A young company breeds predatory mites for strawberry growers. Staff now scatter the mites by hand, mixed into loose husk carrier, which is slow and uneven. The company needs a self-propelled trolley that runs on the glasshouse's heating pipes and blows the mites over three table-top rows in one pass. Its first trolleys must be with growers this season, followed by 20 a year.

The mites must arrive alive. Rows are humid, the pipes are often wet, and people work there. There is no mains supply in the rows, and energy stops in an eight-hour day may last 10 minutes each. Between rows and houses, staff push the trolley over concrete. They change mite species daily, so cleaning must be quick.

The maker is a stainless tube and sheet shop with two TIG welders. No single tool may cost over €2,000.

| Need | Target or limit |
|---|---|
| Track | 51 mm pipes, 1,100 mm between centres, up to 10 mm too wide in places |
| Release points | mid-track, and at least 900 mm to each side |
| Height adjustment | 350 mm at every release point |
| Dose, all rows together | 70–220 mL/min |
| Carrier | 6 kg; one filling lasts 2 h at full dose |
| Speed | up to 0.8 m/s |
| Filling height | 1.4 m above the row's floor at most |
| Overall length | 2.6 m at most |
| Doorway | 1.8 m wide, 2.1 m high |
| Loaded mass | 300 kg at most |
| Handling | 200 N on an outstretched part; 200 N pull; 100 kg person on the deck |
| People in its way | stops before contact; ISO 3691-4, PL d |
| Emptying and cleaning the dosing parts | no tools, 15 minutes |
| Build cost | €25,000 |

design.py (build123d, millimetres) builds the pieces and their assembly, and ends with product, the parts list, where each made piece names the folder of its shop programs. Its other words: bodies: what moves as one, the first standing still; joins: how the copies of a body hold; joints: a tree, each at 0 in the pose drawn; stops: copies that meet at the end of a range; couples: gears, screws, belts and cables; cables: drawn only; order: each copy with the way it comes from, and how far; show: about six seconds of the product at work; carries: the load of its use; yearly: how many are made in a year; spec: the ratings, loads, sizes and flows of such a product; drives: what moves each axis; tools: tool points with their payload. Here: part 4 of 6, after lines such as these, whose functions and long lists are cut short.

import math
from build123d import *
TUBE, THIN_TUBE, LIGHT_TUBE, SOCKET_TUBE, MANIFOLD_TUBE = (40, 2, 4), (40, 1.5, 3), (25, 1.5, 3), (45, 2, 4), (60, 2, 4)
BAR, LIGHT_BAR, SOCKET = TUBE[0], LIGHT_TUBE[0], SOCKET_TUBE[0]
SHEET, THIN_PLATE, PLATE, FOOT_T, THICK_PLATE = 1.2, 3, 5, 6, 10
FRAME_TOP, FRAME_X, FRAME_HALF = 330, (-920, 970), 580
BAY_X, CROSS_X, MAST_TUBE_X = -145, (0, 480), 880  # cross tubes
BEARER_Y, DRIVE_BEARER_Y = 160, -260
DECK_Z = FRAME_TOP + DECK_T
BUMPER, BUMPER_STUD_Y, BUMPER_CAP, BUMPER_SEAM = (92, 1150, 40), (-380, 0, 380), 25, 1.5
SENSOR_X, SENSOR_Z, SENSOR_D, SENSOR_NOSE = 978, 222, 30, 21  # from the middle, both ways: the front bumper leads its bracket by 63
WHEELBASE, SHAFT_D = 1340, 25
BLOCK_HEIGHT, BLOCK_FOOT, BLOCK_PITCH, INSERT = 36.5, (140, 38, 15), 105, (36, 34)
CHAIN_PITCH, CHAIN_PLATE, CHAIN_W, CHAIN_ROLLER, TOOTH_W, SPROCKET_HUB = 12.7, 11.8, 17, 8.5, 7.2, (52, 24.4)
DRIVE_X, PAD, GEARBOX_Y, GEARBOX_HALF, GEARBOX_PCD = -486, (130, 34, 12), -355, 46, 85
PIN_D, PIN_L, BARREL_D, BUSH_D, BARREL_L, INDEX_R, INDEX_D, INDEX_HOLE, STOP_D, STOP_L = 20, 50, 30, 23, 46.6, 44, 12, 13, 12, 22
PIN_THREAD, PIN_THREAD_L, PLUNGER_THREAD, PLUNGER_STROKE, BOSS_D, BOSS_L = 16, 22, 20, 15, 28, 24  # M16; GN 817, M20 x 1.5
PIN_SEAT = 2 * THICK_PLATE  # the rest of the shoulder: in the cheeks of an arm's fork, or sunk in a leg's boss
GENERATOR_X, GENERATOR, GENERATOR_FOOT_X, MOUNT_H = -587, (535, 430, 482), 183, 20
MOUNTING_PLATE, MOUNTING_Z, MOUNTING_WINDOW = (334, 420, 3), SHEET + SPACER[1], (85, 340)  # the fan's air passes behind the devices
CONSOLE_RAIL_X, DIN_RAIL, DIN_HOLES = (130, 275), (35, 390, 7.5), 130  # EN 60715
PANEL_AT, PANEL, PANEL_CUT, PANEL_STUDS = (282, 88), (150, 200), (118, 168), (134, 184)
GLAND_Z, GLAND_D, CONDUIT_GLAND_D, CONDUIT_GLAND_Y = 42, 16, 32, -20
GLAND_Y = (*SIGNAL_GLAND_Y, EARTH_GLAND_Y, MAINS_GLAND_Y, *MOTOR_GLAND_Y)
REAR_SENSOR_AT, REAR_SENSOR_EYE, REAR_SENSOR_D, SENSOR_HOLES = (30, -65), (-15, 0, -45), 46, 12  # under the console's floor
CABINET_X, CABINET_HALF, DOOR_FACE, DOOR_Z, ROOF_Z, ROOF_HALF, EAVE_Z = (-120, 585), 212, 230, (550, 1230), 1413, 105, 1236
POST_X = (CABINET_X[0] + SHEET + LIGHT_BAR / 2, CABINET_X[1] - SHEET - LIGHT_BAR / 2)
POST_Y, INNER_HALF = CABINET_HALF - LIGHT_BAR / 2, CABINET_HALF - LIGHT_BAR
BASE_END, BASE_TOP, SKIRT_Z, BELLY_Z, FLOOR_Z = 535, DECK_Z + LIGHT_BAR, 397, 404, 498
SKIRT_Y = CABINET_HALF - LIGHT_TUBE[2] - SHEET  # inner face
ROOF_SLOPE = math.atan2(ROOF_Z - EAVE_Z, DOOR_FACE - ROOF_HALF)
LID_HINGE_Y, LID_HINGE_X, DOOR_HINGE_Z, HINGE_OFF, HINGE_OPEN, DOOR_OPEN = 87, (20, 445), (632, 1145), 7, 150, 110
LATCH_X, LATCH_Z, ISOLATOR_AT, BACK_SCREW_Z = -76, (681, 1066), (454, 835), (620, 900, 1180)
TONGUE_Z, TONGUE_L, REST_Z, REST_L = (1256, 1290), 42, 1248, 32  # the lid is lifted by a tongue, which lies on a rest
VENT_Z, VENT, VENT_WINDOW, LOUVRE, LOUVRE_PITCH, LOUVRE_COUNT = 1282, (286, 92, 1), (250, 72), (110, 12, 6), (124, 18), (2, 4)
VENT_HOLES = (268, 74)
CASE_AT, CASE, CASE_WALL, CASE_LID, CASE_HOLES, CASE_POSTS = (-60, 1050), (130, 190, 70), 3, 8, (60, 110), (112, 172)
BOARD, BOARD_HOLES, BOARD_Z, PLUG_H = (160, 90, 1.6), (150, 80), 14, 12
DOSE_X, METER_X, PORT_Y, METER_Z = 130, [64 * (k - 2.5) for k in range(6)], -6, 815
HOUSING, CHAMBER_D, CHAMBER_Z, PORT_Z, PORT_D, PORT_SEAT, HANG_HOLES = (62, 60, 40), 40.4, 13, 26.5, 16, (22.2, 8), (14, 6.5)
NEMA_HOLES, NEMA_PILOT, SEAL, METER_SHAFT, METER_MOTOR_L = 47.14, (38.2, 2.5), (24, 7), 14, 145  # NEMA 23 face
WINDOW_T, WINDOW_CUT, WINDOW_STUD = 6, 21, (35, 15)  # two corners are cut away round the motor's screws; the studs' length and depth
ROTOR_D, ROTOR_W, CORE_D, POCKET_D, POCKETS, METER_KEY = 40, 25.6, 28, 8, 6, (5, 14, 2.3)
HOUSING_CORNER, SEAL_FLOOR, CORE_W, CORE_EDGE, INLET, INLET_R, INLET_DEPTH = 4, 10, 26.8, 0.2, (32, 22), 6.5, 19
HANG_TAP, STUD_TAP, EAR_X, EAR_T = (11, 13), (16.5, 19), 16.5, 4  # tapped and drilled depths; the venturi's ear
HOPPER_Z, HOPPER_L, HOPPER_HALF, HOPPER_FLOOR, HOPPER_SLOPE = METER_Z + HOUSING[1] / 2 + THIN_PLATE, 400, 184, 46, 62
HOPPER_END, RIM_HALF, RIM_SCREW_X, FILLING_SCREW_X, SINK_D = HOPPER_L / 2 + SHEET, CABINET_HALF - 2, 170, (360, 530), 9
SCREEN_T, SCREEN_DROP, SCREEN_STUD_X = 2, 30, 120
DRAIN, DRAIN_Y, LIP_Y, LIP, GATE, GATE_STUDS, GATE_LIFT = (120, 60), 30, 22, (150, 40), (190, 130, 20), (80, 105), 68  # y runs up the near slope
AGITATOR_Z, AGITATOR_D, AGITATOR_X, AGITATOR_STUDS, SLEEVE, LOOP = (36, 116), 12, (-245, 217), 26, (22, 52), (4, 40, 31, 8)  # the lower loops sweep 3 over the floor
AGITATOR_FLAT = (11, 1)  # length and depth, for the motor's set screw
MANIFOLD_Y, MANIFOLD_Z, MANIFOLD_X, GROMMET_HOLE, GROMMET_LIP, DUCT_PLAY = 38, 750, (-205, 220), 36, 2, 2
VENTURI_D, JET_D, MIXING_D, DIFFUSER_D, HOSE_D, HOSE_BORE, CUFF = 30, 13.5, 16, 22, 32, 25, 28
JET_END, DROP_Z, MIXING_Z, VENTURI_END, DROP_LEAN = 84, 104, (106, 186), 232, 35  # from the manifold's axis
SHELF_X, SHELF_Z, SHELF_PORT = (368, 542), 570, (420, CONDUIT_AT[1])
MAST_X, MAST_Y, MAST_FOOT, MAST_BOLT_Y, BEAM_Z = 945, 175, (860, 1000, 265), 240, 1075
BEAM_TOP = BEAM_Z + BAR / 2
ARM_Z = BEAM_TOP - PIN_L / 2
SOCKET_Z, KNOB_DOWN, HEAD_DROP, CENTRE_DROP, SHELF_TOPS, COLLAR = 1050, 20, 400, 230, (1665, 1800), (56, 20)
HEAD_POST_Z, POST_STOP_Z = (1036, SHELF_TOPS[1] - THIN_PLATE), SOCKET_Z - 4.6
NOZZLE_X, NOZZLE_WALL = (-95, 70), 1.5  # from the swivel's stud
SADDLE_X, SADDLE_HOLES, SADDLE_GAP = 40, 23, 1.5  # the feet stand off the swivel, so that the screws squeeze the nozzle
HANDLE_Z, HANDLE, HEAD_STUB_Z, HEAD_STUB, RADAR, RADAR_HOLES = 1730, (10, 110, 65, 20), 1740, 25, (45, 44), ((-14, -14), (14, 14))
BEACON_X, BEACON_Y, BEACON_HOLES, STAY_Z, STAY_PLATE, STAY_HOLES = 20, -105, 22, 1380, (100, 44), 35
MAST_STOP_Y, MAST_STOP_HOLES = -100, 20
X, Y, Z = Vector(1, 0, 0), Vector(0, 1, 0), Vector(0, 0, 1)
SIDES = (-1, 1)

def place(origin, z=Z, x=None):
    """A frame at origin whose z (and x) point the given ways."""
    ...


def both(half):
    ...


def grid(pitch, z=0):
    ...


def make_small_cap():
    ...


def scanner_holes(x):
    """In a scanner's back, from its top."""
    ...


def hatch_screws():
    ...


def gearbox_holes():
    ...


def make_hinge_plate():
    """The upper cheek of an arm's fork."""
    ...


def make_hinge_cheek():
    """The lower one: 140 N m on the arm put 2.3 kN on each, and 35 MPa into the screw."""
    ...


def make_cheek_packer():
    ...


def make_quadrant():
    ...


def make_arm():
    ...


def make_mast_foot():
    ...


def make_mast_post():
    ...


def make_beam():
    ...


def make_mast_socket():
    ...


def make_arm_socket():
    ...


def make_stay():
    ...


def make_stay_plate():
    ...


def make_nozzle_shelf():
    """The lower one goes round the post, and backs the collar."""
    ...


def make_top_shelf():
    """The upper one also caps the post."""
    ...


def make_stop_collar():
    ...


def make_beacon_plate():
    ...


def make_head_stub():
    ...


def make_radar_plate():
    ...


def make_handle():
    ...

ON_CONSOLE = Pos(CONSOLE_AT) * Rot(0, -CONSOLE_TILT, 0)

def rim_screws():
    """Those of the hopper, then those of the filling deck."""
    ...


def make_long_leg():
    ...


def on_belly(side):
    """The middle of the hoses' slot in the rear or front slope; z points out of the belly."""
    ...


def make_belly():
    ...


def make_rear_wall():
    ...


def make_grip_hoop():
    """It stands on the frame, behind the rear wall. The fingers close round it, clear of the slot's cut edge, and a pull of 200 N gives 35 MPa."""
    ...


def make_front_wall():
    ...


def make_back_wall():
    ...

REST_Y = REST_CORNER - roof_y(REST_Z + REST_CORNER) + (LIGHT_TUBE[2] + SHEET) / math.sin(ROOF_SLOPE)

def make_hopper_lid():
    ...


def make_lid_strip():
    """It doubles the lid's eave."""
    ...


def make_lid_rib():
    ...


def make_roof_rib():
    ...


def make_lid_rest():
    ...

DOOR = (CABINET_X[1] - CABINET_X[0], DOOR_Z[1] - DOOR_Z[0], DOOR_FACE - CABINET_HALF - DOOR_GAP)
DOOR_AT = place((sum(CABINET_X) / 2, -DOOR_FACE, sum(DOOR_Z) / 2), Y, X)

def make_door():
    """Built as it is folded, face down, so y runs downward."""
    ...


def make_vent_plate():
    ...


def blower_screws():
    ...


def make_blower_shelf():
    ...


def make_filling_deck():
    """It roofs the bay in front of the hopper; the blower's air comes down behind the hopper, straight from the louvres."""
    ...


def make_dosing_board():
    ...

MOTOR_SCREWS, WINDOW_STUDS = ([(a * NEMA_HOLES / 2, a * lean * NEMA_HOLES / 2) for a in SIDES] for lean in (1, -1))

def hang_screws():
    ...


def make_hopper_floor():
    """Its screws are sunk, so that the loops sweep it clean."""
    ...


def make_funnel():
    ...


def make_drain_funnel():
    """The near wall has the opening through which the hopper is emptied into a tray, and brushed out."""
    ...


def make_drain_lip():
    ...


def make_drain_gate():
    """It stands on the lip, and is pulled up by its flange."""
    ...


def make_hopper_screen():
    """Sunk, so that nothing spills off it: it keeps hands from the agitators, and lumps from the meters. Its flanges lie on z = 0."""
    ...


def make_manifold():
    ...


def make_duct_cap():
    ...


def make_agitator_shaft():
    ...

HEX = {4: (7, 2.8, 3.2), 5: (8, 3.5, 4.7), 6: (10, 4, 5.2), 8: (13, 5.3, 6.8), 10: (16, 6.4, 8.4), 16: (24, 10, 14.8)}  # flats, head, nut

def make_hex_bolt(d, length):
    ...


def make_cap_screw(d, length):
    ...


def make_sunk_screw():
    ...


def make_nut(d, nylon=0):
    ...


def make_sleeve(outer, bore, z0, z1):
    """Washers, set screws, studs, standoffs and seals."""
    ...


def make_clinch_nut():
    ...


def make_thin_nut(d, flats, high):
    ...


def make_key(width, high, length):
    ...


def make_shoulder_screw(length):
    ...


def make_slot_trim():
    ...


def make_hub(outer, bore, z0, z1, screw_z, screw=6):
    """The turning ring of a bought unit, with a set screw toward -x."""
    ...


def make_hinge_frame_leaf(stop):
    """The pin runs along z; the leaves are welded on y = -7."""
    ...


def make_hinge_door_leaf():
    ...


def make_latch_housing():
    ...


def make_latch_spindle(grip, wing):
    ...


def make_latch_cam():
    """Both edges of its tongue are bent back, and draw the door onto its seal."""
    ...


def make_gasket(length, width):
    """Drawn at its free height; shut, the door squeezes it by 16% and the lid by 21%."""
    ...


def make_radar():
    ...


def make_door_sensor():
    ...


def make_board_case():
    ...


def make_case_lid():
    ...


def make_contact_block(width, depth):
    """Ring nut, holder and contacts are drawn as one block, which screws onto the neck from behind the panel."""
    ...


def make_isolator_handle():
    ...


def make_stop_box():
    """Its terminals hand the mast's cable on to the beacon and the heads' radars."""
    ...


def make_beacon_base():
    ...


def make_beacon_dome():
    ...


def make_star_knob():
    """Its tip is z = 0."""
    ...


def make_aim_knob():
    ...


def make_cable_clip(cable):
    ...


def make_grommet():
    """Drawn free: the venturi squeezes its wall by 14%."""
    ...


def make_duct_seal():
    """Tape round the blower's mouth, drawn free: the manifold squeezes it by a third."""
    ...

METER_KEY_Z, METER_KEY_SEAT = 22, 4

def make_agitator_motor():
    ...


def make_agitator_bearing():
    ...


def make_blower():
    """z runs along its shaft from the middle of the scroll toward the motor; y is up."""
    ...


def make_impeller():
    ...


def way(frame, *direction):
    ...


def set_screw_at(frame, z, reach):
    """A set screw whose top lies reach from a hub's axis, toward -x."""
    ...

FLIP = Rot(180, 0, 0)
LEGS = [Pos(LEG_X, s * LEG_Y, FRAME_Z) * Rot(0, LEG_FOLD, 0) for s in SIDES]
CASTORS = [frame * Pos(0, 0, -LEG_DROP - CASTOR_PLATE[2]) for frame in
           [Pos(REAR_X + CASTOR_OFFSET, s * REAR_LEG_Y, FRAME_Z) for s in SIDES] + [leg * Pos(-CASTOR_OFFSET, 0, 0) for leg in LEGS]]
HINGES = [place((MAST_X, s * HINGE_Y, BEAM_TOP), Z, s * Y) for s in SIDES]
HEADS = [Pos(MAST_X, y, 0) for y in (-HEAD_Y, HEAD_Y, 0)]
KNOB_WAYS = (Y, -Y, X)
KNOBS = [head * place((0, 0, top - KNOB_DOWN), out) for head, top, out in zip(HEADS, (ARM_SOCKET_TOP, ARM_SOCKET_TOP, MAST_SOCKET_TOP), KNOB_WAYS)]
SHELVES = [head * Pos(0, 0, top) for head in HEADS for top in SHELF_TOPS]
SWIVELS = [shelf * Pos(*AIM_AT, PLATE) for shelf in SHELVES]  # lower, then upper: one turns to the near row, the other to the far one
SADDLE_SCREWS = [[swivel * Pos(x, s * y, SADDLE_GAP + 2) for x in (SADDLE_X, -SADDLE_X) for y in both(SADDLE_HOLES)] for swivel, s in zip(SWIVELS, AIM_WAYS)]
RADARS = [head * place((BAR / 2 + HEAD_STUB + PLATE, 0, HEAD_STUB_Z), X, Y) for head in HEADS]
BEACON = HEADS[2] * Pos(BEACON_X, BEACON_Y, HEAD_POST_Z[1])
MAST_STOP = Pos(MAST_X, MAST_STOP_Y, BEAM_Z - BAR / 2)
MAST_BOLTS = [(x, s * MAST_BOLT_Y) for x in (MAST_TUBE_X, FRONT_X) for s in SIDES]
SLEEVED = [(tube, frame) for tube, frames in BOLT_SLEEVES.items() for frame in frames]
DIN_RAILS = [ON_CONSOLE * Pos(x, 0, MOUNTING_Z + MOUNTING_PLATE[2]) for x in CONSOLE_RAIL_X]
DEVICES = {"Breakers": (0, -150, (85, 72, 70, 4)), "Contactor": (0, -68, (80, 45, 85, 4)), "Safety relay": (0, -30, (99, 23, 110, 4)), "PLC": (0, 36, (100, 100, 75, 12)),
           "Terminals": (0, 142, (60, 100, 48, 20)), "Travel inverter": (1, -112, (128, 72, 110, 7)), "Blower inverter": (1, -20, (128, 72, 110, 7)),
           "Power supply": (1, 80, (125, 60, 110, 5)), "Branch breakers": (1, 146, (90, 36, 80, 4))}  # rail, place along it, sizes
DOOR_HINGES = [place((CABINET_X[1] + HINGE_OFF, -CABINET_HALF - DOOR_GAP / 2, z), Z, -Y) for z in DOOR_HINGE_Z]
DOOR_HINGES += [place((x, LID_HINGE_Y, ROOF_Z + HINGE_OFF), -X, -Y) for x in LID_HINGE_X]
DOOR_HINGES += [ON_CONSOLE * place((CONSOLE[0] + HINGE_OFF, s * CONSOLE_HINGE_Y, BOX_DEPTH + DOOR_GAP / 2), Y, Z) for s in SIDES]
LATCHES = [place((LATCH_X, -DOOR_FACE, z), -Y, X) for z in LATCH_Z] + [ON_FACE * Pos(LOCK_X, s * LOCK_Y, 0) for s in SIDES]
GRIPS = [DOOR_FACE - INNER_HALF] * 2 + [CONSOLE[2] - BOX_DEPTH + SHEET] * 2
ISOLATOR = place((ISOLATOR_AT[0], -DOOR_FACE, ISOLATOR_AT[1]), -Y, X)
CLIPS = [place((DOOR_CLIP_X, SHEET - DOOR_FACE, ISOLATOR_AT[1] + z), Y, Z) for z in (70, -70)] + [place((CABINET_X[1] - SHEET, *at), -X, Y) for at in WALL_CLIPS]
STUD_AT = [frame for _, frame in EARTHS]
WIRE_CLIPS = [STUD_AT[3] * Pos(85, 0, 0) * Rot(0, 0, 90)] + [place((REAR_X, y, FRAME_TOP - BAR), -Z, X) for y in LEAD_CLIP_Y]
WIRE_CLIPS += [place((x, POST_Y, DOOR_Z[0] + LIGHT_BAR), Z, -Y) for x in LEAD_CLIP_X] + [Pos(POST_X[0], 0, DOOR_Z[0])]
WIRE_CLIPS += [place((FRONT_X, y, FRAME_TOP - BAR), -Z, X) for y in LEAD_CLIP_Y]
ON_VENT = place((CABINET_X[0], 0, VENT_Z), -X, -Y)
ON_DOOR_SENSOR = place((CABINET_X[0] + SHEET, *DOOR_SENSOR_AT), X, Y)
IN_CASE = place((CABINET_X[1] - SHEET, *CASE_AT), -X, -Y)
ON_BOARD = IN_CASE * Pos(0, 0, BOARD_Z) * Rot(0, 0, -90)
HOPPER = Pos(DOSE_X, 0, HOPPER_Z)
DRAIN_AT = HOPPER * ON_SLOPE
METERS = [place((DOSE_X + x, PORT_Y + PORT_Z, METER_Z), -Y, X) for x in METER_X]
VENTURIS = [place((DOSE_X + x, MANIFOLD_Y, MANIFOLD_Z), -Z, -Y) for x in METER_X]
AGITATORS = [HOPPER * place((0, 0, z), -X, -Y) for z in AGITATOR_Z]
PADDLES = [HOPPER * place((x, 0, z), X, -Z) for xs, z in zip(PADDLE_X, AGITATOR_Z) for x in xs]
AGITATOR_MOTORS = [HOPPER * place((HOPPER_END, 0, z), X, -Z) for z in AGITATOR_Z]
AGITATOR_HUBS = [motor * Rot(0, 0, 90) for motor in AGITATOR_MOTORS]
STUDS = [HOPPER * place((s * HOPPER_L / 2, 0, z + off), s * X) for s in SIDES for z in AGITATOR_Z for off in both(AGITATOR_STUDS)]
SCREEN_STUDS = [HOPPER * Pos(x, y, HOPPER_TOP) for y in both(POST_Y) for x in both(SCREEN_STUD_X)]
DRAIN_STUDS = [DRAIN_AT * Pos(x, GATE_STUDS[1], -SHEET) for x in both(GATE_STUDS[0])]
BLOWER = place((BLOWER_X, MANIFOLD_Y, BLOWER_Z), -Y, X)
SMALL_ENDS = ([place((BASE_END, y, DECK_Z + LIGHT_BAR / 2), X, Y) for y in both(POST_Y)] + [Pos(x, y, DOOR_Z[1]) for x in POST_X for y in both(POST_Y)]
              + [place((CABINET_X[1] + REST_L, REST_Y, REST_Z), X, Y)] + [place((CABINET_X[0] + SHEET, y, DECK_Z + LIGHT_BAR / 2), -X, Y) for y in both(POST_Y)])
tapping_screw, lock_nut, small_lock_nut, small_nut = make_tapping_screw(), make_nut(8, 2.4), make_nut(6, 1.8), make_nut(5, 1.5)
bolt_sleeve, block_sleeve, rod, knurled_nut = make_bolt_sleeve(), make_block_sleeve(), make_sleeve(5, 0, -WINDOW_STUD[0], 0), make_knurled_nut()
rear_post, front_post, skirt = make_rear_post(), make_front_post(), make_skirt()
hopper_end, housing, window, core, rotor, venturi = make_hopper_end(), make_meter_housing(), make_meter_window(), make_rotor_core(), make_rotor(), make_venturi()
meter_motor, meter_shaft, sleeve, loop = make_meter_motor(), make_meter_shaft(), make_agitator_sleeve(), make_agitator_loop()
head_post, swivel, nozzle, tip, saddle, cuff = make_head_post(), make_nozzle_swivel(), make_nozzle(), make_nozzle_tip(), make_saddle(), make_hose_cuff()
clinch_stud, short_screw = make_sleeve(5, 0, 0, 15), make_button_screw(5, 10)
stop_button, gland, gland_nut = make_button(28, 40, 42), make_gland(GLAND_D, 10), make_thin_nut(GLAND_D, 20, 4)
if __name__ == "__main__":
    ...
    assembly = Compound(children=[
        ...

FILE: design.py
        *[Pos(BASE_END - LIGHT_BAR / 2, y, BASE_TOP) * make_long_leg() for y in both(SKIRT_Y - LIGHT_BAR / 2)],  # Long leg
        *[frame * make_small_cap() for frame in SMALL_ENDS],  # Small cap
        Pos() * make_belly(),  # Belly-1
        *[on_belly(side) * make_slot_trim() for side in SIDES],  # Slot trim
        *[Pos(0, y, 0) * skirt for y in both(SKIRT_Y + SHEET / 2)],  # Skirt
        Pos(CABINET_X[0], 0, 0) * make_rear_wall(),  # Rear wall-1
        Pos(CABINET_X[1] - SHEET, 0, 0) * make_front_wall(),  # Front wall-1
        Pos(POST_X[0], 0, 0) * make_grip_hoop(),  # Grip hoop-1
        ON_VENT * make_vent_plate(),  # Vent plate-1
        *[ON_VENT * Pos(hole) * short_screw for hole in grid(VENT_HOLES, VENT[2])],  # Vent screw
        *[ON_VENT * Pos(hole) * FLIP * small_nut for hole in grid(VENT_HOLES, -SHEET)],  # Vent nut
        Pos() * make_back_wall(),  # Back wall-1
        *[place((x, CABINET_HALF + SHEET, z), Y) * tapping_screw for x in POST_X for z in BACK_SCREW_Z],  # Wall screw
        Pos() * make_hopper_lid(),  # Hopper lid-1
        place((0, -DOOR_FACE, EAVE_Z), Z.rotate(Axis.X, math.degrees(ROOF_SLOPE)), X) * make_lid_strip(),  # Lid strip-1
        *[Pos(x, 0, 0) * make_lid_rib() for x in LID_HINGE_X],  # Lid rib
        *[Pos(x, 0, 0) * make_roof_rib() for x in LID_HINGE_X],  # Roof rib
        Pos(CABINET_X[1], REST_Y, REST_Z) * make_lid_rest(),  # Lid rest-1
        DOOR_AT * make_door(),  # Door-1
        DOOR_AT * Pos(0, 0, SHEET) * make_gasket(*DOOR[:2]),  # Door gasket-1
        *[frame * make_hinge_frame_leaf(DOOR_OPEN) for frame in DOOR_HINGES[:2]],  # Hinge post leaf
        *[frame * make_hinge_frame_leaf(HINGE_OPEN) for frame in DOOR_HINGES[2:]],  # Hinge frame leaf
        *[frame * make_hinge_door_leaf() for frame in DOOR_HINGES],  # Hinge door leaf
        *[frame * make_sleeve(6, 0, -25, 25) for frame in DOOR_HINGES],  # Hinge pin
        *[frame * make_latch_housing() for frame in LATCHES],  # Latch housing
        *[frame * Pos(0, 0, -SHEET) * FLIP * make_thin_nut(22, 27, 4) for frame in LATCHES],  # Latch nut
        *[frame * make_latch_spindle(GRIPS[0], True) for frame in LATCHES[:2]],  # Wing handle
        *[frame * make_latch_spindle(GRIPS[2], False) for frame in LATCHES[2:]],  # Lock spindle
        *[frame * Pos(0, 0, -grip) * make_latch_cam() for frame, grip in zip(LATCHES, GRIPS)],  # Latch cam
        *[frame * Pos(0, 0, -grip - 3) * FLIP * make_hex_bolt(6, 10) for frame, grip in zip(LATCHES, GRIPS)],  # Cam screw
        ISOLATOR * make_isolator_handle(),  # Isolator handle-1
        ISOLATOR * Pos(0, 0, -SHEET) * make_contact_block(60, 70),  # Isolator-1
        *[frame * make_cable_clip(6) for frame in CLIPS],  # Cable clip
        *[frame * make_cable_clip(5) for frame in WIRE_CLIPS],  # Wire clip
        ON_DOOR_SENSOR * make_door_sensor(),  # Door sensor-1
        *[ON_DOOR_SENSOR * Pos(0, y, -SHEET) * FLIP * short_screw for y in both(SENSOR_HOLES)],  # Sensor screw
        *[Pos(x, y, FRAME_TOP - BAR) * FLIP * make_hex_bolt(8, 80) for x in CROSS_X for y in both(POST_Y)],  # Cabinet bolt
        *[Pos(x, y, BASE_TOP) * lock_nut for x in CROSS_X for y in both(POST_Y)],  # Cabinet nut
        IN_CASE * make_board_case(),  # Board case-1
        *[IN_CASE * Pos(hole) * FLIP * short_screw for hole in grid(CASE_HOLES, -SHEET)],  # Case screw
        ON_BOARD * make_dosing_board(),  # Dosing board-1
        *[ON_BOARD * Pos(hole) * make_cap_screw(3, 6) for hole in grid(BOARD_HOLES, BOARD[2])],  # Board screw
        IN_CASE * Pos(0, 0, CASE[2]) * make_case_lid(),  # Case lid-1
        *[IN_CASE * Pos(hole) * make_cap_screw(4, 16) for hole in grid(CASE_POSTS, CASE[2] + CASE_LID)],  # Lid screw
        Pos(0, 0, SHELF_Z - THIN_PLATE) * make_blower_shelf(),  # Blower shelf-1
        BLOWER * make_blower(),  # Blower-1
        BLOWER * make_impeller(),  # Impeller-1
        *[Pos(x, y, SHELF_Z + 6) * make_cap_screw(5, 12) for x, y in blower_screws()],  # Blower screw
        *[frame * Pos(0, y, -MOUNTING_PLATE[2]) * FLIP * make_clinch_nut() for frame in DIN_RAILS for y in both(DIN_HOLES)],  # Clinch nut
        *[Pos(x, y, SHELF_Z - THIN_PLATE) * FLIP * make_clinch_nut() for x, y in blower_screws()],  # Clinch nut
        *[Pos(x, y, FRAME_TOP) * FLIP * make_clinch_nut() for x, y in hatch_screws()],  # Clinch nut
        Pos(DOSE_X + MANIFOLD_X[1], MANIFOLD_Y, MANIFOLD_Z) * make_duct_seal(),  # Duct seal-1
        Pos(0, 0, DOOR_Z[1]) * make_filling_deck(),  # Filling deck-1
        *[Pos(x, y, DOOR_Z[1] + SHEET) * tapping_screw for x, y in rim_screws()],  # Rim screw

        HOPPER * make_hopper_floor(),  # Hopper floor-1
        HOPPER * make_drain_funnel(),  # Drain funnel-1
        HOPPER * make_funnel(),  # Funnel-1
        *[HOPPER * place((x, 0, 0), X, Y) * hopper_end for x in (-HOPPER_END, HOPPER_L / 2)],  # Hopper end
        DRAIN_AT * place((0, LIP_Y, 0), -Y, X) * make_drain_lip(),  # Drain lip-1
        DRAIN_AT * make_drain_gate(),  # Drain gate-1
        *[frame * Pos(0, 0, 2 * SHEET) * knurled_nut for frame in DRAIN_STUDS],  # Gate nut
        Pos(DOSE_X, 0, DOOR_Z[1] + SHEET) * make_hopper_screen(),  # Hopper screen-1
        *[frame * Pos(0, 0, SHEET + SCREEN_T) * small_nut for frame in SCREEN_STUDS],  # Screen nut
        *[frame * clinch_stud for frame in STUDS + SCREEN_STUDS + DRAIN_STUDS],  # Clinch stud
        *[frame * Pos(0, 0, SHEET + 5) * small_nut for frame in STUDS],  # Stud nut
        *[frame * make_agitator_shaft() for frame in AGITATORS],  # Agitator shaft
        *[frame * Pos(0, 0, -SLEEVE[1] / 2) * sleeve for frame in PADDLES],  # Agitator sleeve
        *[frame * loop for frame in PADDLES],  # Agitator loop
        *[set_screw_at(frame, 0, AGITATOR_D / 2 + 5) * make_sleeve(5, 0, -5, 0) for frame in PADDLES],  # Agitator screw
        *[set_screw_at(frame, 39, AGITATOR_D / 2 - AGITATOR_FLAT[1] + 6) * make_sleeve(5, 0, -6, 0) for frame in AGITATOR_HUBS],  # Hub screw
        *[frame * make_agitator_motor() for frame in AGITATOR_MOTORS],  # Agitator motor
        *[frame * make_hub(SLEEVE[0], AGITATOR_D, 0.5, 44, 39, 5) for frame in AGITATOR_HUBS],  # Agitator hub
        *[HOPPER * place((-HOPPER_END, 0, z), -X, Z) * make_agitator_bearing() for z in AGITATOR_Z],  # Agitator bearing
        *[meter * housing for meter in METERS],  # Meter housing
        *[meter * Pos(0, 0, SEAL_FLOOR - SEAL[1]) * make_sleeve(SEAL[0] + 0.1, METER_SHAFT, 0, SEAL[1]) for meter in METERS],  # Meter seal
        *[meter * meter_motor for meter in METERS],  # Meter motor
        *[meter * meter_shaft for meter in METERS],  # Meter shaft
        *[meter * Pos(*hole, HOUSING[2]) * make_cap_screw(5, 50) for meter in METERS for hole in MOTOR_SCREWS],  # Motor screw
        *[meter * place((METER_KEY_SEAT, 0, METER_KEY_Z), X, Y) * make_key(METER_KEY[0], *METER_KEY[:2]) for meter in METERS],  # Meter key
        *[meter * Pos(0, 0, PORT_Z - CORE_W / 2) * core for meter in METERS],  # Rotor core
        *[meter * Pos(0, 0, PORT_Z) * rotor for meter in METERS],  # Rotor
        *[meter * Pos(0, 0, HOUSING[2]) * window for meter in METERS],  # Meter window
        *[meter * Pos(*hole, HOUSING[2] + WINDOW_STUD[0] - WINDOW_STUD[1]) * rod for meter in METERS for hole in WINDOW_STUDS],  # Meter stud
        *[meter * Pos(*hole, HOUSING[2] + WINDOW_T) * knurled_nut for meter in METERS for hole in WINDOW_STUDS],  # Meter nut
        *[HOPPER * Pos(x, y, 0) * make_sunk_screw() for x, y in hang_screws()],  # Hang screw
        *[frame * venturi for frame in VENTURIS],  # Venturi
        *[meter * place((EAR_X, -HOUSING[1] / 2 - EAR_T, PORT_Z), -Y) * make_cap_screw(4, 12) for meter in METERS],  # Ear screw
        *[frame * Pos(0, 0, MANIFOLD_TUBE[0] / 2) * make_grommet() for frame in VENTURIS],  # Grommet
        Pos(DOSE_X, MANIFOLD_Y, MANIFOLD_Z) * make_manifold(),  # Manifold-1
        place((DOSE_X + MANIFOLD_X[0], MANIFOLD_Y, MANIFOLD_Z), -X, Y) * make_duct_cap(),  # Duct cap-1

        Pos(MAST_X, 0, DECK_Z) * make_mast_foot(),  # Mast foot-1
        *[Pos(MAST_X, y, DECK_Z + FOOT_T) * make_mast_post() for y in both(MAST_Y)],  # Mast post
        *[Pos(x, y, DECK_Z + FOOT_T) * make_hex_bolt(8, 65) for x, y in MAST_BOLTS],  # Mast bolt
        *[Pos(x, y, FRAME_TOP - BAR) * FLIP * lock_nut for x, y in MAST_BOLTS],  # Mast nut
        *[place((MAST_X, 0, BEAM_Z), Z, s * Y) * make_beam() for s in SIDES],  # Beam
        HEADS[2] * Pos(0, 0, SOCKET_Z) * make_mast_socket(),  # Mast socket-1
        Pos(CABINET_X[1] + THIN_PLATE, 0, STAY_Z) * make_stay(),  # Stay-1
        place((CABINET_X[1], 0, STAY_Z), X, Y) * make_stay_plate(),  # Stay plate-1
        *[place((CABINET_X[1] - SHEET, y, STAY_Z), -X) * make_hex_bolt(6, 16) for y in both(STAY_HOLES)],  # Stay bolt
        *[place((CABINET_X[1] + THIN_PLATE, y, STAY_Z), X) * small_lock_nut for y in both(STAY_HOLES)],  # Stay nut
        *[hinge * make_hinge_plate() for hinge in HINGES],  # Hinge plate
        *[hinge * Pos(0, 0, -PIN_L) * make_cheek_packer() for hinge in HINGES],  # Cheek packer
        *[hinge * Pos(0, 0, -PIN_L - THICK_PLATE) * make_hinge_cheek() for hinge in HINGES],  # Hinge cheek
        *[hinge * Pos(0, 0, -PIN_L - THICK_PLATE) * make_shoulder_screw(PIN_L + PIN_SEAT) for hinge in HINGES],  # Arm screw
        *[hinge * Pos(0, 0, -PIN_L - THICK_PLATE) * FLIP * make_nut(PIN_THREAD, 4.8) for hinge in HINGES],  # Arm nut
        *[hinge * Pos(0, 0, ARM_Z - BEAM_TOP) * make_arm() for hinge in HINGES],  # Arm
        *[hinge * Pos(0, 0, ARM_Z + BAR / 2 - BEAM_TOP) * turn * make_quadrant() for hinge, turn in zip(HINGES, (Pos(0, 0, THIN_PLATE) * FLIP, Pos()))],  # Quadrant
        *[head * place((0, 0, SOCKET_Z), Z, out) * make_arm_socket() for head, out in zip(HEADS[:2], KNOB_WAYS)],  # Arm socket
        *[knob * Pos(0, 0, SOCKET / 2) * make_nut(8) for knob in KNOBS],  # Weld nut
        *[knob * Pos(0, 0, BAR / 2) * make_star_knob() for knob in KNOBS],  # Star knob
        *[head * Pos(0, 0, HEAD_POST_Z[0]) * head_post for head in HEADS],  # Head post
        *[head * place((BAR / 2, 0, POST_STOP_Z), X) * tapping_screw for head in HEADS],  # Post screw
        *[frame * Pos(0, 0, -THIN_PLATE) * make_nozzle_shelf() for frame in SHELVES[::2]],  # Nozzle shelf
        *[frame * Pos(0, 0, -THIN_PLATE) * make_top_shelf() for frame in SHELVES[1::2]],  # Top shelf
        *[frame * Pos(0, 0, -THIN_PLATE - COLLAR[1]) * make_stop_collar() for frame in SHELVES[::2]],  # Stop collar
        *[frame * Pos(0, 0, -PLATE) * swivel for frame in SWIVELS],  # Nozzle swivel
        *[frame * make_sleeve(6, 0, -20, 0) for frame in SWIVELS],  # Aim stud
        *[frame * Pos(0, 0, -PLATE - THIN_PLATE) * FLIP * make_aim_knob() for frame in SWIVELS],  # Aim knob
        *[frame * place((0, 0, HOSE_BORE / 2), X) * nozzle for frame in SWIVELS],  # Nozzle
        *[frame * Pos(0, 0, HOSE_BORE / 2) * tip for frame in SWIVELS],  # Nozzle tip
        *[frame * Pos(x, 0, 0) * saddle for frame in SWIVELS for x in both(SADDLE_X)],  # Saddle
        *[frames[0] * make_cap_screw(5, 12) for frames in SADDLE_SCREWS],  # Aim stop screw
        *[frame * make_cap_screw(5, 8) for frames in SADDLE_SCREWS for frame in frames[1:]],  # Saddle screw
        *[head * Pos(-BAR / 2, 0, HANDLE_Z) * make_handle() for head in HEADS],  # Handle

        *[head * Pos(BAR / 2, 0, HEAD_STUB_Z) * make_head_stub() for head in HEADS],  # Head stub
        *[frame * Pos(0, 0, -PLATE) * make_radar_plate() for frame in RADARS],  # Radar plate
        *[frame * make_radar() for frame in RADARS],  # Radar
        *[frame * Pos(*hole, RADAR[1]) * make_cap_screw(4, 50) for frame in RADARS for hole in RADAR_HOLES],  # Radar screw
        HEADS[2] * Pos(0, 0, HEAD_POST_Z[1] - PLATE) * make_beacon_plate(),  # Beacon plate-1
        BEACON * make_beacon_base(),  # Beacon base-1
        BEACON * make_beacon_dome(),  # Beacon dome-1
        *[BEACON * Pos(x, 0, -PLATE) * FLIP * make_cap_screw(5, 16) for x in both(BEACON_HOLES)],  # Beacon screw
        MAST_STOP * make_stop_box(),  # Stop box-1
        MAST_STOP * place((42, 0, -33), X) * stop_button,  # Stop button-2
        *[MAST_STOP * Pos(0, y, TUBE[1]) * make_cap_screw(5, 12) for y in both(MAST_STOP_HOLES)],  # Box screw
        *[frame * place((NOZZLE_X[0], 0, HOSE_BORE / 2), -X, Y) * cuff for frame in SWIVELS],  # Hose cuff
        *[frame * Pos(0, 0, VENTURI_END) * cuff for frame in VENTURIS],  # Hose cuff
    ])


# Bill of materials

def made(material, finish, *names):
    return {name: {"folder": name.lower().replace(" ", "_"), "material": material, "finish": finish} for name in names}


def standard(parts):
    return {name: {"bought": part, "finish": "stainless steel"} for part, names in parts.items() for name in names.split(", ")}


def bought(what, finish, grams, *threads, **more):
    return {"bought": what, "finish": finish, "grams": grams, **({"threads": list(threads)} if threads else {}), **more}


def thread(d, pitch, start, along, male=False):
    return {"male": male, "d": d, "pitch": pitch, "from": list(start), "to": list(Vector(start) + along)}


def hub_thread(bore, outer, z, d=6, pitch=1):
    return thread(d, pitch, (-outer / 2, 0, z), X * (outer - bore) / 2)


GEARMOTOR = "worm gear motor size 50, 20:1, 230 V 0.25 kW four-pole size 63, with spring brake, latching hand release and its monitoring switch"
GENERATOR_SET = "petrol generator 230 V 2.2 kW with four-stroke motor"
CASTOR = "swivel castor 100 mm with brake, 160 kg"
METER_MOTOR = "closed-loop stepper motor NEMA 23, 24 V 1 A, with driver, encoder and 10:1 planetary gearbox"
AGITATOR_MOTOR = "worm gear motor 24 V 15 W, 300:1, hollow shaft 12"
BLOWER_UNIT = "radial blower with motor 230 V 0.55 kW, 9500 rpm, 220 m3/h at 35 mbar"
PILLOW_BLOCK = "pillow block bearing UCP205, sealed, plastic housing with stainless slot liners"
PLUNGER, LATCH = "index plunger GN 817, pin 12, stroke 15, M20 x 1.5, with lock nut", "quarter-turn latch 22"
PANEL_UNIT, BEACON_UNIT, ENCODER_UNIT = "touch screen display 7 inch 24 V 8 W", "LED beacon amber 24 V 3 W", "hollow-shaft encoder 24 V, 1024 lines, bore 25"
CASE_UNIT = "sealed case IP65, 190 x 130 x 78, with brass inserts and membrane entries"
STEEL, BLACK, GREY = "stainless steel", "black plastic", "light grey plastic"

PIECES = {
    **made("stainless steel 304", STEEL, "Side rail", "Rear tube", "Bay tube", "Cross tube", "Mast tube", "Front tube", "Bearer", "Drive bearer", "Sill", "Rear joist",
           "Middle joist", "Front joist", "Bolt sleeve", "Block sleeve", "Short sleeve", "Rear leg", "Castor plate", "Tension lug", "Bearing pad", "Sensor bracket",
           "Leg stub", "Leg plate", "Pivot boss", "Plunger boss", "Stop pin", "Axle", "Drive shaft", "Drive bracket", "Nip guard", "Swing leg", "Barrel", "Stand foot",
           "Stand post", "Stand slope", "Stand tie", "Spacer", "Console box", "Console side", "Console lid", "Base rail", "End bar", "Hopper bar", "Side bar", "Rear post",
           "Front post", "Short leg", "Long leg", "Belly", "Skirt", "Rear wall", "Front wall", "Vent plate", "Back wall", "Hopper lid", "Lid rib", "Roof rib", "Lid rest",
           "Door", "Blower shelf", "Funnel", "Hopper end", "Agitator shaft", "Agitator sleeve", "Agitator loop", "Rotor core", "Manifold", "Hopper floor", "Drain funnel",
           "Drain lip", "Drain gate", "Filling deck", "Lid strip", "Fan side", "Cable tray", "Duct cap", "Mast foot", "Mast post", "Beam", "Mast socket", "Stay", "Stay plate",
           "Hinge plate", "Hinge cheek", "Cheek packer", "Arm", "Quadrant", "Arm socket", "Head post", "Nozzle shelf", "Top shelf", "Nozzle swivel", "Nozzle", "Handle",
           "Head stub", "Radar plate", "Beacon plate", "Tube cap", "Small cap", "Scanner bracket", "Grip hoop",
           "Chain wall", "Chain plate", "Chain trough"),
    **made("aluminium 5052-H32", "aluminium", "Deck", "Deck hatch", "Drive cover", "Hopper screen", "Console pad", "Mounting plate"),
    **made("rubber EPDM", "black rubber", "Stop collar"),
    **made("mild steel S235", "zinc steel", "Roller"),
    **made("mild steel S235", "blackened steel", "End cap"),
    **made("PA6", "white plastic", "Flange"),
    **made("acetal (POM)", "white plastic", "Meter housing"),
    **made("acrylic", "clear", "Meter window"),
    **made("silicone", "#c8452d rubber", "Rotor"),
    **made("PA12", "dark grey plastic", "Venturi"),
    **made("FR4", "green", "Dosing board"),
    **standard({"TAPPING 4.8x13": "Deck screw, Cover screw, Encoder screw, Guard screw, Trough screw, Wall screw, Rim screw, Post screw",
                "ISO10511 M4": "Panel nut", "ISO7040 M5": "Screen nut, Stud nut, Vent nut", "ISO7040 M6": "Stay nut, Earth nut", "ISO7040 M10": "Block nut", "ISO7040 M16": "Arm nut",
                "ISO7040 M8": "Bumper nut, Castor nut, Bracket nut, Stand nut, Console nut, Cabinet nut, Mast nut",
                "ISO4032 M8": "Tension nut", "DIN466 M5": "Meter nut, Gate nut", "ISO7089 M8": "Axle washer", "ROD M5x35": "Meter stud",
                "ISO7380 M8x25": "Axle screw", "ISO7380 M5x10": "Rail screw, Sensor screw, Case screw, Scanner screw, Hatch screw, Vent screw", "ISO10642 M4x12": "Hang screw",
                "ISO4026 M6x6": "Insert screw", "ISO4026 M6x12": "Sprocket screw", "ISO4026 M5x5": "Agitator screw", "ISO4026 M5x6": "Hub screw",
                "ISO4017 M10x80": "Block bolt", "ISO4017 M10x30": "Pad bolt", "ISO4017 M8x20": "Castor bolt", "ISO4017 M8x50": "Tension screw",
                "ISO4017 M8x60": "Bracket bolt", "ISO4017 M8x65": "Stand bolt, Mast bolt", "ISO4017 M8x80": "Console bolt, Cabinet bolt",
                "ISO4017 M6x10": "Cam screw", "ISO4017 M6x16": "Stay bolt", "ISO4762 M8x16": "Gearbox screw, Generator bolt", "ISO4762 M3x6": "Board screw",
                "ISO4762 M4x12": "Ear screw", "ISO4762 M4x16": "Lid screw", "ISO4762 M4x50": "Radar screw", "ISO4762 M5x8": "Saddle screw",
                "ISO4762 M5x12": "Box screw, Blower screw, Aim stop screw", "ISO4762 M5x16": "Beacon screw", "ISO4762 M5x50": "Motor screw",
                "ROD M6x20": "Aim stud"}),
    # Clinch parts are of the hardened kind: they must be harder than the 304 sheet that they are pressed into.
    "Clinch stud": {"bought": "STUD M5x15", "finish": STEEL, "material": "stainless steel 420"},
    "Clinch nut": {"bought": "CLINCH M5", "finish": STEEL, "material": "stainless steel 420"},
    # The track is the glasshouse's: its pipes carry warm water, and lie loose in their supports.
    "Rail pipe": bought("heating pipe 51 x 2.25", "#cfc8bd paint", 6330, material="mild steel S235"),
    "Rail support": bought("pipe rail support, gauge 1100", "zinc steel", 2300, material="mild steel S235"),
    "Bumper": bought("safety bumper with switch strip 24 V, 1150 long", "#1d1f24 rubber", 1700, *(thread(8, 1.25, (0, y, 0), -X * (BAR + 12), True) for y in BUMPER_STUD_Y)),
    "Rail sensor": bought("inductive sensor M30 24 V, non-flush, 40 mm range", "chrome", 130, thread(SENSOR_D, 1.5, (0, 0, 0), Z * 28, True), material="brass C360"),
    "Sensor nut": bought("lock nut M30 x 1.5", "chrome", 18, thread(SENSOR_D, 1.5, (0, 0, 0), Z * 5), material="brass C360"),
    "Scanner": bought("safety laser scanner 24 V 4 W, PL d, 270 degrees, protective field to 5 m, two OSSD outputs, IP65", "#2a2b2e paint", 670,
        *(thread(5, 0.8, hole, X * 9) for hole in scanner_holes(0)), material="aluminium A380"),
    "Long key": bought("parallel key DIN 6885 8 x 7 x 40", STEEL, 17, material="stainless steel 304"),
    "Short key": bought("parallel key DIN 6885 8 x 7 x 25", STEEL, 10, material="stainless steel 304"),
    "Meter key": bought("parallel key DIN 6885 5 x 5 x 14", STEEL, 3, material="stainless steel 304"),
    "Pillow block": bought(PILLOW_BLOCK, "#e4e6dc plastic", 250, material="PBT-GF30"),
    "Slot liner": bought(PILLOW_BLOCK, STEEL, 17, material="stainless steel 304"),
    "Block washer": bought("heavy washer DIN 7349 M10, 25 x 4", STEEL, 13, material="stainless steel 304"),
    "Bearing insert": bought(PILLOW_BLOCK, STEEL, 130, hub_thread(SHAFT_D, INSERT[0], 13.5), material="stainless steel 420"),
    "Axle sprocket": bought("sprocket 08B-1, 17 teeth, bore 25", "blackened steel", 430, hub_thread(SHAFT_D, SPROCKET_HUB[0], 16), material="steel C45"),
    "Drive sprocket": bought("sprocket 08B-1, 25 teeth, bore 25", "blackened steel", 680, hub_thread(SHAFT_D, SPROCKET_HUB[0], 16), material="steel C45"),
    "Long chain": bought("roller chain 08B-1, 228 links", "blackened steel", 2000, material="steel C45"),
    "Drive chain": bought("roller chain 08B-1, 60 links", "blackened steel", 530, material="steel C45"),
    "Encoder": bought(ENCODER_UNIT, "aluminium", 200),
    "Encoder hub": bought(ENCODER_UNIT, STEEL, 80, hub_thread(SHAFT_D, INSERT[0], 46), material="stainless steel 304"),
    "Gearmotor": bought(GEARMOTOR, "#a9adb0 paint", 8800, *(thread(8, 1.25, (x, GEARBOX_HALF, z), -Y * 15) for x, z in gearbox_holes()), material="aluminium A380"),
    "Gearmotor hub": bought(GEARMOTOR, "steel", 1150, material="steel C45"),
    "Brake lever": bought(GEARMOTOR, "#d8282a plastic", 40, material="mild steel S235"),
    "Brake switch": bought(GEARMOTOR, BLACK, 20),
    "Bush": bought("flanged plain bush 20 x 23 x 16.5", "dark grey plastic", 3, material="acetal (POM)"),
    "Pivot screw": bought("shoulder screw ISO 7379 20 x 70, M16, A2-70", STEEL, 275, thread(PIN_THREAD, 2, (0, 0, 0), -Z * PIN_THREAD_L, True), material="stainless steel 304"),
    "Arm screw": bought("shoulder screw ISO 7379 20 x 70, M16, A2-70", STEEL, 275, thread(PIN_THREAD, 2, (0, 0, 0), -Z * PIN_THREAD_L, True), material="stainless steel 304"),
    "Plunger body": bought(PLUNGER, STEEL, 95, thread(PLUNGER_THREAD, 1.5, (0, 0, 0), -Z * BOSS_L, True), material="stainless steel 304"),
    "Plunger pin": bought(PLUNGER, BLACK, 70, material="stainless steel 420"),
    "Castor top": bought(CASTOR, "zinc steel", 230, material="steel DC01"),
    "Castor fork": bought(CASTOR, "zinc steel", 420, material="steel DC01"),
    "Castor hub": bought(CASTOR, BLACK, 120, material="PA6"),
    "Castor tyre": bought(CASTOR, "#14588f rubber", 130),
    "Generator frame": bought(GENERATOR_SET, "#16171a paint", 6500, *(thread(8, 1.25, hole, Z * 16) for hole in grid((2 * GENERATOR_FOOT_X, 2 * BEARER_Y))),
        material="mild steel S235"),
    "Generator tank": bought(GENERATOR_SET, "#d9d9d0 paint", 2800, material="steel DC01"),
    "Generator engine": bought(GENERATOR_SET, "#222326 paint", 25000, material="aluminium A380"),
    "Generator valve cover": bought(GENERATOR_SET, "zinc steel", 150, material="steel DC01"),
    "Generator stud": bought(GENERATOR_SET, "zinc steel", 10, material="mild steel S235"),
    "Generator plug": bought(GENERATOR_SET, "#1c6fc0 plastic", 180),
    "Console gasket": bought("self-adhesive EPDM hollow seal 15 x 20, console", "black rubber", 130, material="rubber EPDM"),
    "Door gasket": bought("self-adhesive EPDM hollow seal 15 x 20, door", "black rubber", 215, material="rubber EPDM"),
    "Duct seal": bought("self-adhesive EPDM foam tape 12 x 3", "black foam", 2, material="foam"),
    "Grommet": bought("EPDM pipe grommet 30, for a hole of 36", "black rubber", 4, material="rubber EPDM"),
    "Port liner": bought("self-adhesive EPDM edge trim, 320 long", "black rubber", 8, material="rubber EPDM"),
    "Slot trim": bought("self-adhesive EPDM edge trim, 300 long", "black rubber", 12, material="rubber EPDM"),
    "Earth stud": bought("weld stud ISO 13918 M6 x 12", STEEL, 3, thread(6, 1, (0, 0, 1), Z * 11, True), material="stainless steel 304"),
    "Earth lug": bought("crimp ring terminal M6, tinned", "zinc steel", 2, material="copper"),
    "Touch panel": bought(PANEL_UNIT, "#34363a plastic", 560, *(thread(4, 0.7, stud, -Z * 8, True) for stud in grid(PANEL_STUDS))),
    "Touch glass": bought(PANEL_UNIT, "#9aa6b2 plastic", 40),
    "Stop disc": bought("legend disc 90 for an emergency stop", "#f0c419 plastic", 8),
    "Stop button": bought("emergency stop mushroom 40, turn to release", "#d8282a plastic", 45, thread(22, 1.5, (0, 0, 0), -Z * 14, True)),
    "Reset button": bought("push button 22, blue", "#4a6fb5 plastic", 20, thread(22, 1.5, (0, 0, 0), -Z * 14, True)),
    "Selector": bought("selector switch 22, hand and automatic", BLACK, 20, thread(22, 1.5, (0, 0, 0), -Z * 14, True)),
    "Jog switch": bought("rotary switch 22, forward and back, spring return", BLACK, 20, thread(22, 1.5, (0, 0, 0), -Z * 14, True)),
    "Modem": bought("radio modem 24 V 2 W with flat aerial, for one hole", "white plastic", 120, thread(22, 1.5, (0, 0, 0), -Z * 14, True)),
    "Modem nut": bought("plastic lock nut M22 x 1.5", BLACK, 3, thread(22, 1.5, (0, 0, 0), Z * 4), material="PA6"),
    "Filter fan": bought("filter fan 24 V 5 W, 55 m3/h, IP54, for a cut-out of 125", GREY, 420, material="ABS V0"),
    "Outlet filter": bought("outlet filter IP54, for a cut-out of 125", GREY, 170, material="ABS V0"),
    "Rear sensor": bought("radar sensor 24 V 2 W, range 3 m, with foot", BLACK, 140, *(thread(5, 0.8, (0, y, 0), -Z * 10.5) for y in both(SENSOR_HOLES))),
    "Radar": bought("radar sensor 24 V 2 W, range 3 m, beam 8 degrees, cube 45", BLACK, 110),
    "Door sensor": bought("inductive safety switch 24 V, two channels", "#f0c419 plastic", 90, *(thread(5, 0.8, (0, y, 0), Z * 10.5) for y in both(SENSOR_HOLES))),
    "Board case": bought(CASE_UNIT, GREY, 330, *(thread(d, pitch, hole, Z * depth) for d, pitch, holes, depth in (
        (5, 0.8, grid(CASE_HOLES), 10), (4, 0.7, grid(CASE_POSTS, CASE[2]), -10), (3, 0.5, grid(BOARD_HOLES[::-1], BOARD_Z), -10)) for hole in holes), material="PC V0"),
    "Case lid": bought(CASE_UNIT, GREY, 130, material="PC V0"),
    "Contact block": bought("contact block 24 V 2 A, two poles", BLACK, 35, thread(22, 1.5, (0, 0, 0), -Z * 14)),
    "DIN rail": bought("DIN rail 35 x 7.5, 390 long", "zinc steel", 130, material="galvanised steel DX51D"),
    "Terminals": bought("terminal blocks 2.5 mm2 24 A, 20 ways in two tiers", GREY, 240),
    "Safety relay": bought("programmable safety relay 24 V, PL d, eight two-channel inputs", "#f0c419 plastic", 190),
    "Contactor": bought("contactor 230 V 16 A, three poles, coil 24 V", "dark grey plastic", 350),
    "PLC": bought("PLC 24 V 6 W with RS-485 and counter inputs", "dark grey plastic", 420),
    "Power supply": bought("power supply 230 V to 24 V 10 A, 240 W", "aluminium", 900),
    "Branch breakers": bought("electronic circuit breakers 24 V, three channels: 2 A, 2 A and 8 A", GREY, 130),
    "Travel inverter": bought("frequency inverter 230 V 0.37 kW with safe torque off and brake output", "dark grey plastic", 800),
    "Breakers": bought("earth-fault circuit breakers 230 V 10 A 30 mA", GREY, 420),
    "Blower inverter": bought("frequency inverter 230 V 0.75 kW with safe torque off", "dark grey plastic", 900),
    "Gland": bought("cable gland M16 x 1.5", BLACK, 8, thread(GLAND_D, 1.5, (0, 0, 0), -Z * 8, True), material="PA6"),
    "Gland nut": bought("lock nut M16 x 1.5", BLACK, 2, thread(GLAND_D, 1.5, (0, 0, 0), Z * 4), material="PA6"),
    "Conduit gland": bought("conduit gland M32 x 1.5", GREY, 25, thread(CONDUIT_GLAND_D, 1.5, (0, 0, 0), -Z * 8, True), material="PA6"),
    "Conduit nut": bought("lock nut M32 x 1.5", GREY, 5, thread(CONDUIT_GLAND_D, 1.5, (0, 0, 0), Z * 5), material="PA6"),
    "Hinge frame leaf": bought("weld-on hinge 50, frame leaf with a stop at 150 degrees", STEEL, 40, material="stainless steel 304"),
    "Hinge post leaf": bought("weld-on hinge 50, frame leaf with a stop at 110 degrees", STEEL, 40, material="stainless steel 304"),
    "Hinge door leaf": bought("weld-on hinge 50, door leaf", STEEL, 20, material="stainless steel 304"),
    "Hinge pin": bought("hinge pin 6 x 50", "brass", 12, material="brass C360"),
    "Latch housing": bought(LATCH, "chrome", 35, thread(22, 1.5, (0, 0, 0), -Z * 16, True), material="zinc"),
    "Latch nut": bought("lock nut M22 x 1.5", "zinc steel", 8, thread(22, 1.5, (0, 0, 0), Z * 4), material="mild steel S235"),
    "Wing handle": bought(LATCH, BLACK, 60, thread(6, 1, (0, 0, -GRIPS[0] - 3), Z * 13), material="zinc"),
    "Lock spindle": bought(LATCH, "chrome", 20, thread(6, 1, (0, 0, -GRIPS[2] - 3), Z * 13), material="zinc"),
    "Latch cam": bought("latch cam 32 with ramps, square 8", "zinc steel", 15, material="mild steel S235"),
    "Isolator handle": bought("isolator handle 64 x 64", BLACK, 50, thread(22, 1.5, (0, 0, 0), -Z * 14, True)),
    "Isolator": bought("isolator switch 24 V 20 A, two poles", "dark grey plastic", 150, thread(22, 1.5, (0, 0, 0), -Z * 14)),
    "Blower": bought(BLOWER_UNIT, "aluminium", 6200, material="aluminium A380"),
    "Impeller": bought(BLOWER_UNIT, "aluminium", 900, material="aluminium 5052-H32"),
    "Agitator motor": bought(AGITATOR_MOTOR, "zinc steel", 420, material="zinc"),
    "Agitator hub": bought(AGITATOR_MOTOR, "steel", 55, hub_thread(AGITATOR_D, SLEEVE[0], 39, 5, 0.8), material="steel C45"),
    "Agitator bearing": bought("polymer flange bearing 12 with lip seal", BLACK, 15, material="acetal (POM)"),
    "Meter seal": bought("PTFE lip seal 14 x 24 x 7", GREY, 4, material="PTFE"),
    "Meter motor": bought(METER_MOTOR, "#232427 paint", 1250, *(thread(5, 0.8, hole, -Z * 12) for hole in grid([NEMA_HOLES] * 2)), material="aluminium 6061-T6"),
    "Meter shaft": bought(METER_MOTOR, "steel", 75, material="stainless steel 420"),
    "Weld nut": bought("weld nut DIN 929 M8", STEEL, 6, thread(8, 1.25, (0, 0, 0), Z * HEX[8][2]), material="stainless steel 304"),
    "Star knob": bought("star knob screw 40, M8 x 16", BLACK, 30, thread(8, 1.25, (0, 0, 0), Z * 16, True)),
    "Saddle": bought("pipe saddle clip 25", STEEL, 25, material="stainless steel 304"),
    "Aim knob": bought("star knob nut 32, M6", BLACK, 14, thread(6, 1, (0, 0, 0), Z * 20)),
    "Nozzle tip": bought("silicone hose elbow 15 degrees, bore 24", "#d5d8da rubber", 75, material="silicone"),
    "Beacon base": bought(BEACON_UNIT, BLACK, 90, *(thread(5, 0.8, (x, 0, 0), Z * 12) for x in both(BEACON_HOLES))),
    "Beacon dome": bought(BEACON_UNIT, "#ffa412 plastic", 50, material="PC"),
    "Stop box": bought("button box with contact block 24 V 2 A and ten terminals", "#f0c419 plastic", 130, thread(22, 1.5, (42, 0, -33), -X * 14),
        *(thread(5, 0.8, (0, y, 0), -Z * 13) for y in both(MAST_STOP_HOLES))),
    "Cable clip": bought("self-adhesive cable clip 6", BLACK, 3, material="PA6"),
    "Wire clip": bought("self-adhesive cable clip 5", BLACK, 3, material="PA6"),
    "Hose cuff": bought("hose cuff 25 with worm-drive clip", "#b3c3dc rubber", 20, material="TPU"),
}


def c(names, *numbers):
    """Copies by name: c("Sill, Axle", 1, 2); the first of each if no number is given."""
    return [f"{name}-{k}" for name in names.split(", ") for k in numbers or (1,)]


def every(names, count):
    return c(names, *range(1, count + 1))


def nth(names, k, each):
    """The k-th set of copies, where each set has so many."""
    return c(names, *range(each * (k - 1) + 1, each * k + 1))


def put(copies, direction=Z, travel=150):
    return {"put": copies, "from": list(Vector(direction).normalized()), "travel": travel}


def each(copies, direction=Z, travel=150):
    return [put([copy], direction, travel) for copy in copies]


def by_path(copies, *moves):
    return {"put": copies, "path": [list(move) for move in moves]}


def group(name, *steps):
    return {"group": name, "steps": list(steps)}


def join(how, firsts, seconds):
    return [[a, b, how] for a in firsts for b in seconds]


def pairs(how, firsts, seconds):
    return [[a, b, how] for a, b in zip(firsts, seconds)]


# Order of assembly. Screws that end in a tapped hole, and all set screws, go in with medium threadlocker.
PAIR, FOUR, SIX, HEAD_NUMBERS = (1, 2), (1, 2, 3, 4), range(1, 7), (1, 2, 3)
OUT = {1: -Y, 2: Y}
FACE_UP, SLOPE_UP = way(ON_CONSOLE, 0, 0, 1), way(ON_CONSOLE, 1, 0, 0)
ORDER = []


def fit_castor(k):
    down, across = way(CASTORS[k - 1], 0, 0, -1), way(CASTORS[k - 1], 0, 1, 0)
    return [put(c("Castor top, Castor fork, Castor hub, Castor tyre", k), down, 50), put(c("Castor nut", 4 * k - 3, 4 * k - 1), -across, 30),
            put(c("Castor nut", 4 * k - 2, 4 * k), across, 30), put(nth("Castor bolt", k, 4), -down, 25)]


def fit_earth(k):
    return each(c("Earth stud, Earth lug, Earth nut", k), way(STUD_AT[k - 1], 0, 0, 1), 20)


def fit_sleeves(*tubes):
    """The bolt sleeves of those tubes; those that come from one side go in together."""
    sides = {}
    for k, (tube, frame) in enumerate(SLEEVED, 1):
        if tube in tubes:
            sides.setdefault(tuple(round(v, 6) for v in way(frame, 0, 0, 1)), []).append(f"Bolt sleeve-{k}")
    return [put(copies, side, 50) for side, copies in sides.items()]


for k in PAIR:
    wheels = zip((2 * k - 1, 2 * k), (-Y, Y))
    inner = [put(c("Axle sprocket", 3), -Y, 300), put(c("Sprocket screw", 3), -Z, 40)] if k == 1 else [put(c("Encoder, Encoder hub"), Y, 300), put(c("Insert screw", 6), -Z, 40)]
    ORDER.append(group(f"axle {k}", put(c("Axle", k)), put(c("Short key", k), Z, 30), put(c("Axle sprocket", k), Y, 700), put(c("Sprocket screw", k), -Z, 40),
                       *([put(c("Short key", 3), Z, 30)] if k == 1 else []), *inner,
                       *(step for n, out in wheels for step in (put(c("Pillow block, Bearing insert", n) + nth("Slot liner", n, 2), out, 200), put(c("Insert screw", n), -X, 40),
                                                                put(c("Long key", n), Z, 30), *each(c("Roller, Flange, End cap, Axle washer, Axle screw", n), out, 120)))))
    ORDER.append(group(f"leg plate {k}", put(c("Leg plate", k)), put(c("Pivot boss, Plunger boss", k) + nth("Stop pin", k, 2), OUT[k], 60)))
    ORDER.append(group(f"leg {k}", put(c("Swing leg", k)), put(c("Barrel", k), OUT[k], 70), put(c("Tube cap", k + 4), way(LEGS[0], 0, 0, 1), 20),
                       put(c("Castor plate", k + 2), way(LEGS[0], 0, 0, -1), 40),
                       put(c("Bush", 2 * k - 1), -OUT[k], 30), put(c("Bush", 2 * k), OUT[k], 30), *fit_castor(k + 2)))
    ORDER.append(group(f"arm {k}", put(c("Arm", k)), put(c("Barrel", k + 2), Z, 70), put(c("Quadrant", k), Z, 30), put(c("Arm socket", k), OUT[k], 50),
                       put(c("Weld nut", k), KNOB_WAYS[k - 1], 30), put(c("Tube cap", k + 13), -OUT[k], 20), put(c("Bush", 2 * k + 3), Z, 30), put(c("Bush", 2 * k + 4), -Z, 30)))
ORDER.append(group("drive", put(c("Drive shaft")), put(c("Long key", 5) + c("Short key", 4), Z, 30), put(c("Gearmotor, Gearmotor hub, Brake lever, Brake switch"), Y, 150),
                   put(c("Drive sprocket"), -Y, 200), put(c("Sprocket screw", 4), -Z, 40), put(c("Pillow block, Bearing insert", 5) + nth("Slot liner", 5, 2), -Y, 80),
                   put(c("Insert screw", 5), -X, 40), put(c("Drive bracket"), Y, 50),
                   put(every("Gearbox screw", 4), Y, 40)))
ORDER.append(group("stand", put(c("Stand foot")), put(c("Stand post", 1, 2)), put(c("Stand slope", 1, 2), SLOPE_UP), put(c("Stand tie", 1, 2), FACE_UP),
                   put(c("Tube cap", 7, 8), SLOPE_UP, 20), *fit_sleeves(*c("Stand slope", 1, 2)), *fit_earth(5)))
ORDER.append(group("console plate", put(c("Mounting plate")), put(every("Clinch nut", 4), -FACE_UP, 20), put(c("DIN rail", 1, 2), FACE_UP, 30),
                   put(every("Rail screw", 4), FACE_UP, 30), put(c(", ".join(DEVICES)), FACE_UP, 30)))
ORDER.append(group("console box", put(c("Console box")), put(c("Console side"), -Y, 40), put(c("Fan side"), Y, 40), put(c("Hinge frame leaf", 3, 4), SLOPE_UP, 40),
                   *fit_earth(1), put(c("Rear sensor"), -FACE_UP, 30), put(c("Sensor screw", 1, 2), FACE_UP, 30),
                   put(every("Gland", len(GLAND_Y)) + c("Conduit gland"), -SLOPE_UP, 30), put(every("Gland nut", len(GLAND_Y)) + c("Conduit nut"), SLOPE_UP, 20)))
ORDER.append(group("console lid", put(c("Console lid")), put(c("Hinge door leaf", 5, 6), SLOPE_UP, 40), *fit_earth(2), put(c("Console gasket"), -FACE_UP, 40),
                   put(c("Touch panel, Touch glass, Stop disc, Reset button, Selector, Jog switch, Modem"), FACE_UP, 60), put(c("Stop button"), FACE_UP, 40),
                   put(c("Latch housing", 3, 4) + c("Lock spindle", 1, 2), FACE_UP, 50),
                   put(every("Panel nut, Contact block", 4) + c("Latch nut", 3, 4) + c("Modem nut"), -FACE_UP, 40),
                   put(c("Latch cam", 3, 4), -FACE_UP, 20), put(c("Cam screw", 3, 4), -FACE_UP, 20)))
ORDER.append(group("door", put(c("Door")), put(c("Hinge door leaf", 1, 2), X, 40), *fit_earth(4), put(c("Door gasket, Wire clip") + c("Cable clip", 1, 2), Y, 40),
                   put(c("Isolator handle"), -Y, 40), put(c("Latch housing, Wing handle", 1, 2), -Y, 70), put(c("Latch nut", 1, 2) + c("Isolator"), Y, 70)))
ORDER.append(group("lid", put(c("Hopper lid")), put(c("Hinge door leaf", 3, 4) + c("Lid strip"), Z, 40), put(c("Lid rib", 1, 2), -Z, 40)))
ORDER.append(group("fan", put(c("Blower, Impeller")), put(c("Duct seal"), -X, 30)))
ORDER.append(group("front wall", put(c("Front wall")), *fit_earth(3), *fit_earth(6)))
ORDER.append(group("shelf", put(c("Blower shelf")), put(nth("Clinch nut", 2, 4), -Z, 20)))
ORDER.append(group("case", put(c("Board case")), put(c("Dosing board"), -X, 80), put(every("Board screw", 4), -X, 80), put(c("Case lid"), -X, 20), put(every("Lid screw", 4), -X, 30)))
ORDER.append(group("cover", put(c("Drive cover")), put(c("Gland", 13, 14), -X, 30), put(c("Gland nut", 13, 14), X, 20)))
ORDER.append(group("deck", put(c("Deck")), put(nth("Clinch nut", 3, 4), -Z, 20)))
for k in SIX:
    ORDER.append(group(f"rotor {k}", put(c("Rotor core", k)), put(c("Rotor", k), -Y, 60)))
    ORDER.append(group(f"meter {k}", put(c("Meter housing", k)), put(c("Meter seal", k), Y, 30), put(c("Meter motor, Meter shaft", k), Y, 60),
                       by_path(c("Meter key", k), X * 4, Y * -40), put(nth("Motor screw, Meter stud", k, 2), -Y, 60)))
    ORDER.append(group(f"nozzle {k}", put(c("Nozzle swivel", k)), *each(c("Aim stud, Nozzle", k), Z, 30), put(nth("Saddle", k, 2), Z, 40),
                       put(nth("Saddle screw", k, 3) + c("Aim stop screw", k), Z, 20), put(c("Nozzle tip", k), X, 30), put(c("Hose cuff", k), -X, 40)))
PADDLE_NUMBERS = (SIX, (7, 8, 9))
ORDER += [group(f"paddle {k}", put(c("Agitator sleeve", k)), put(c("Agitator loop", k), -Z, 30)) for numbers in PADDLE_NUMBERS for k in numbers]
ORDER += [group(f"hopper end {k}", put(c("Hopper end", k)), put(nth("Clinch stud", k, 4), -s * X, 30)) for k, s in zip(PAIR, SIDES)]
DRAIN_OUT = way(DRAIN_AT, 0, 0, 1)
ORDER.append(group("near slope", put(c("Drain funnel")), put(c("Clinch stud", 9, 10), -Z, 20), put(c("Clinch stud", 13, 14), -DRAIN_OUT, 20),
                   *each(c("Drain lip, Drain gate"), DRAIN_OUT, 50), put(c("Gate nut", 1, 2), DRAIN_OUT, 20)))
ORDER.append(group("far slope", put(c("Funnel")), put(c("Clinch stud", 11, 12), -Z, 20)))
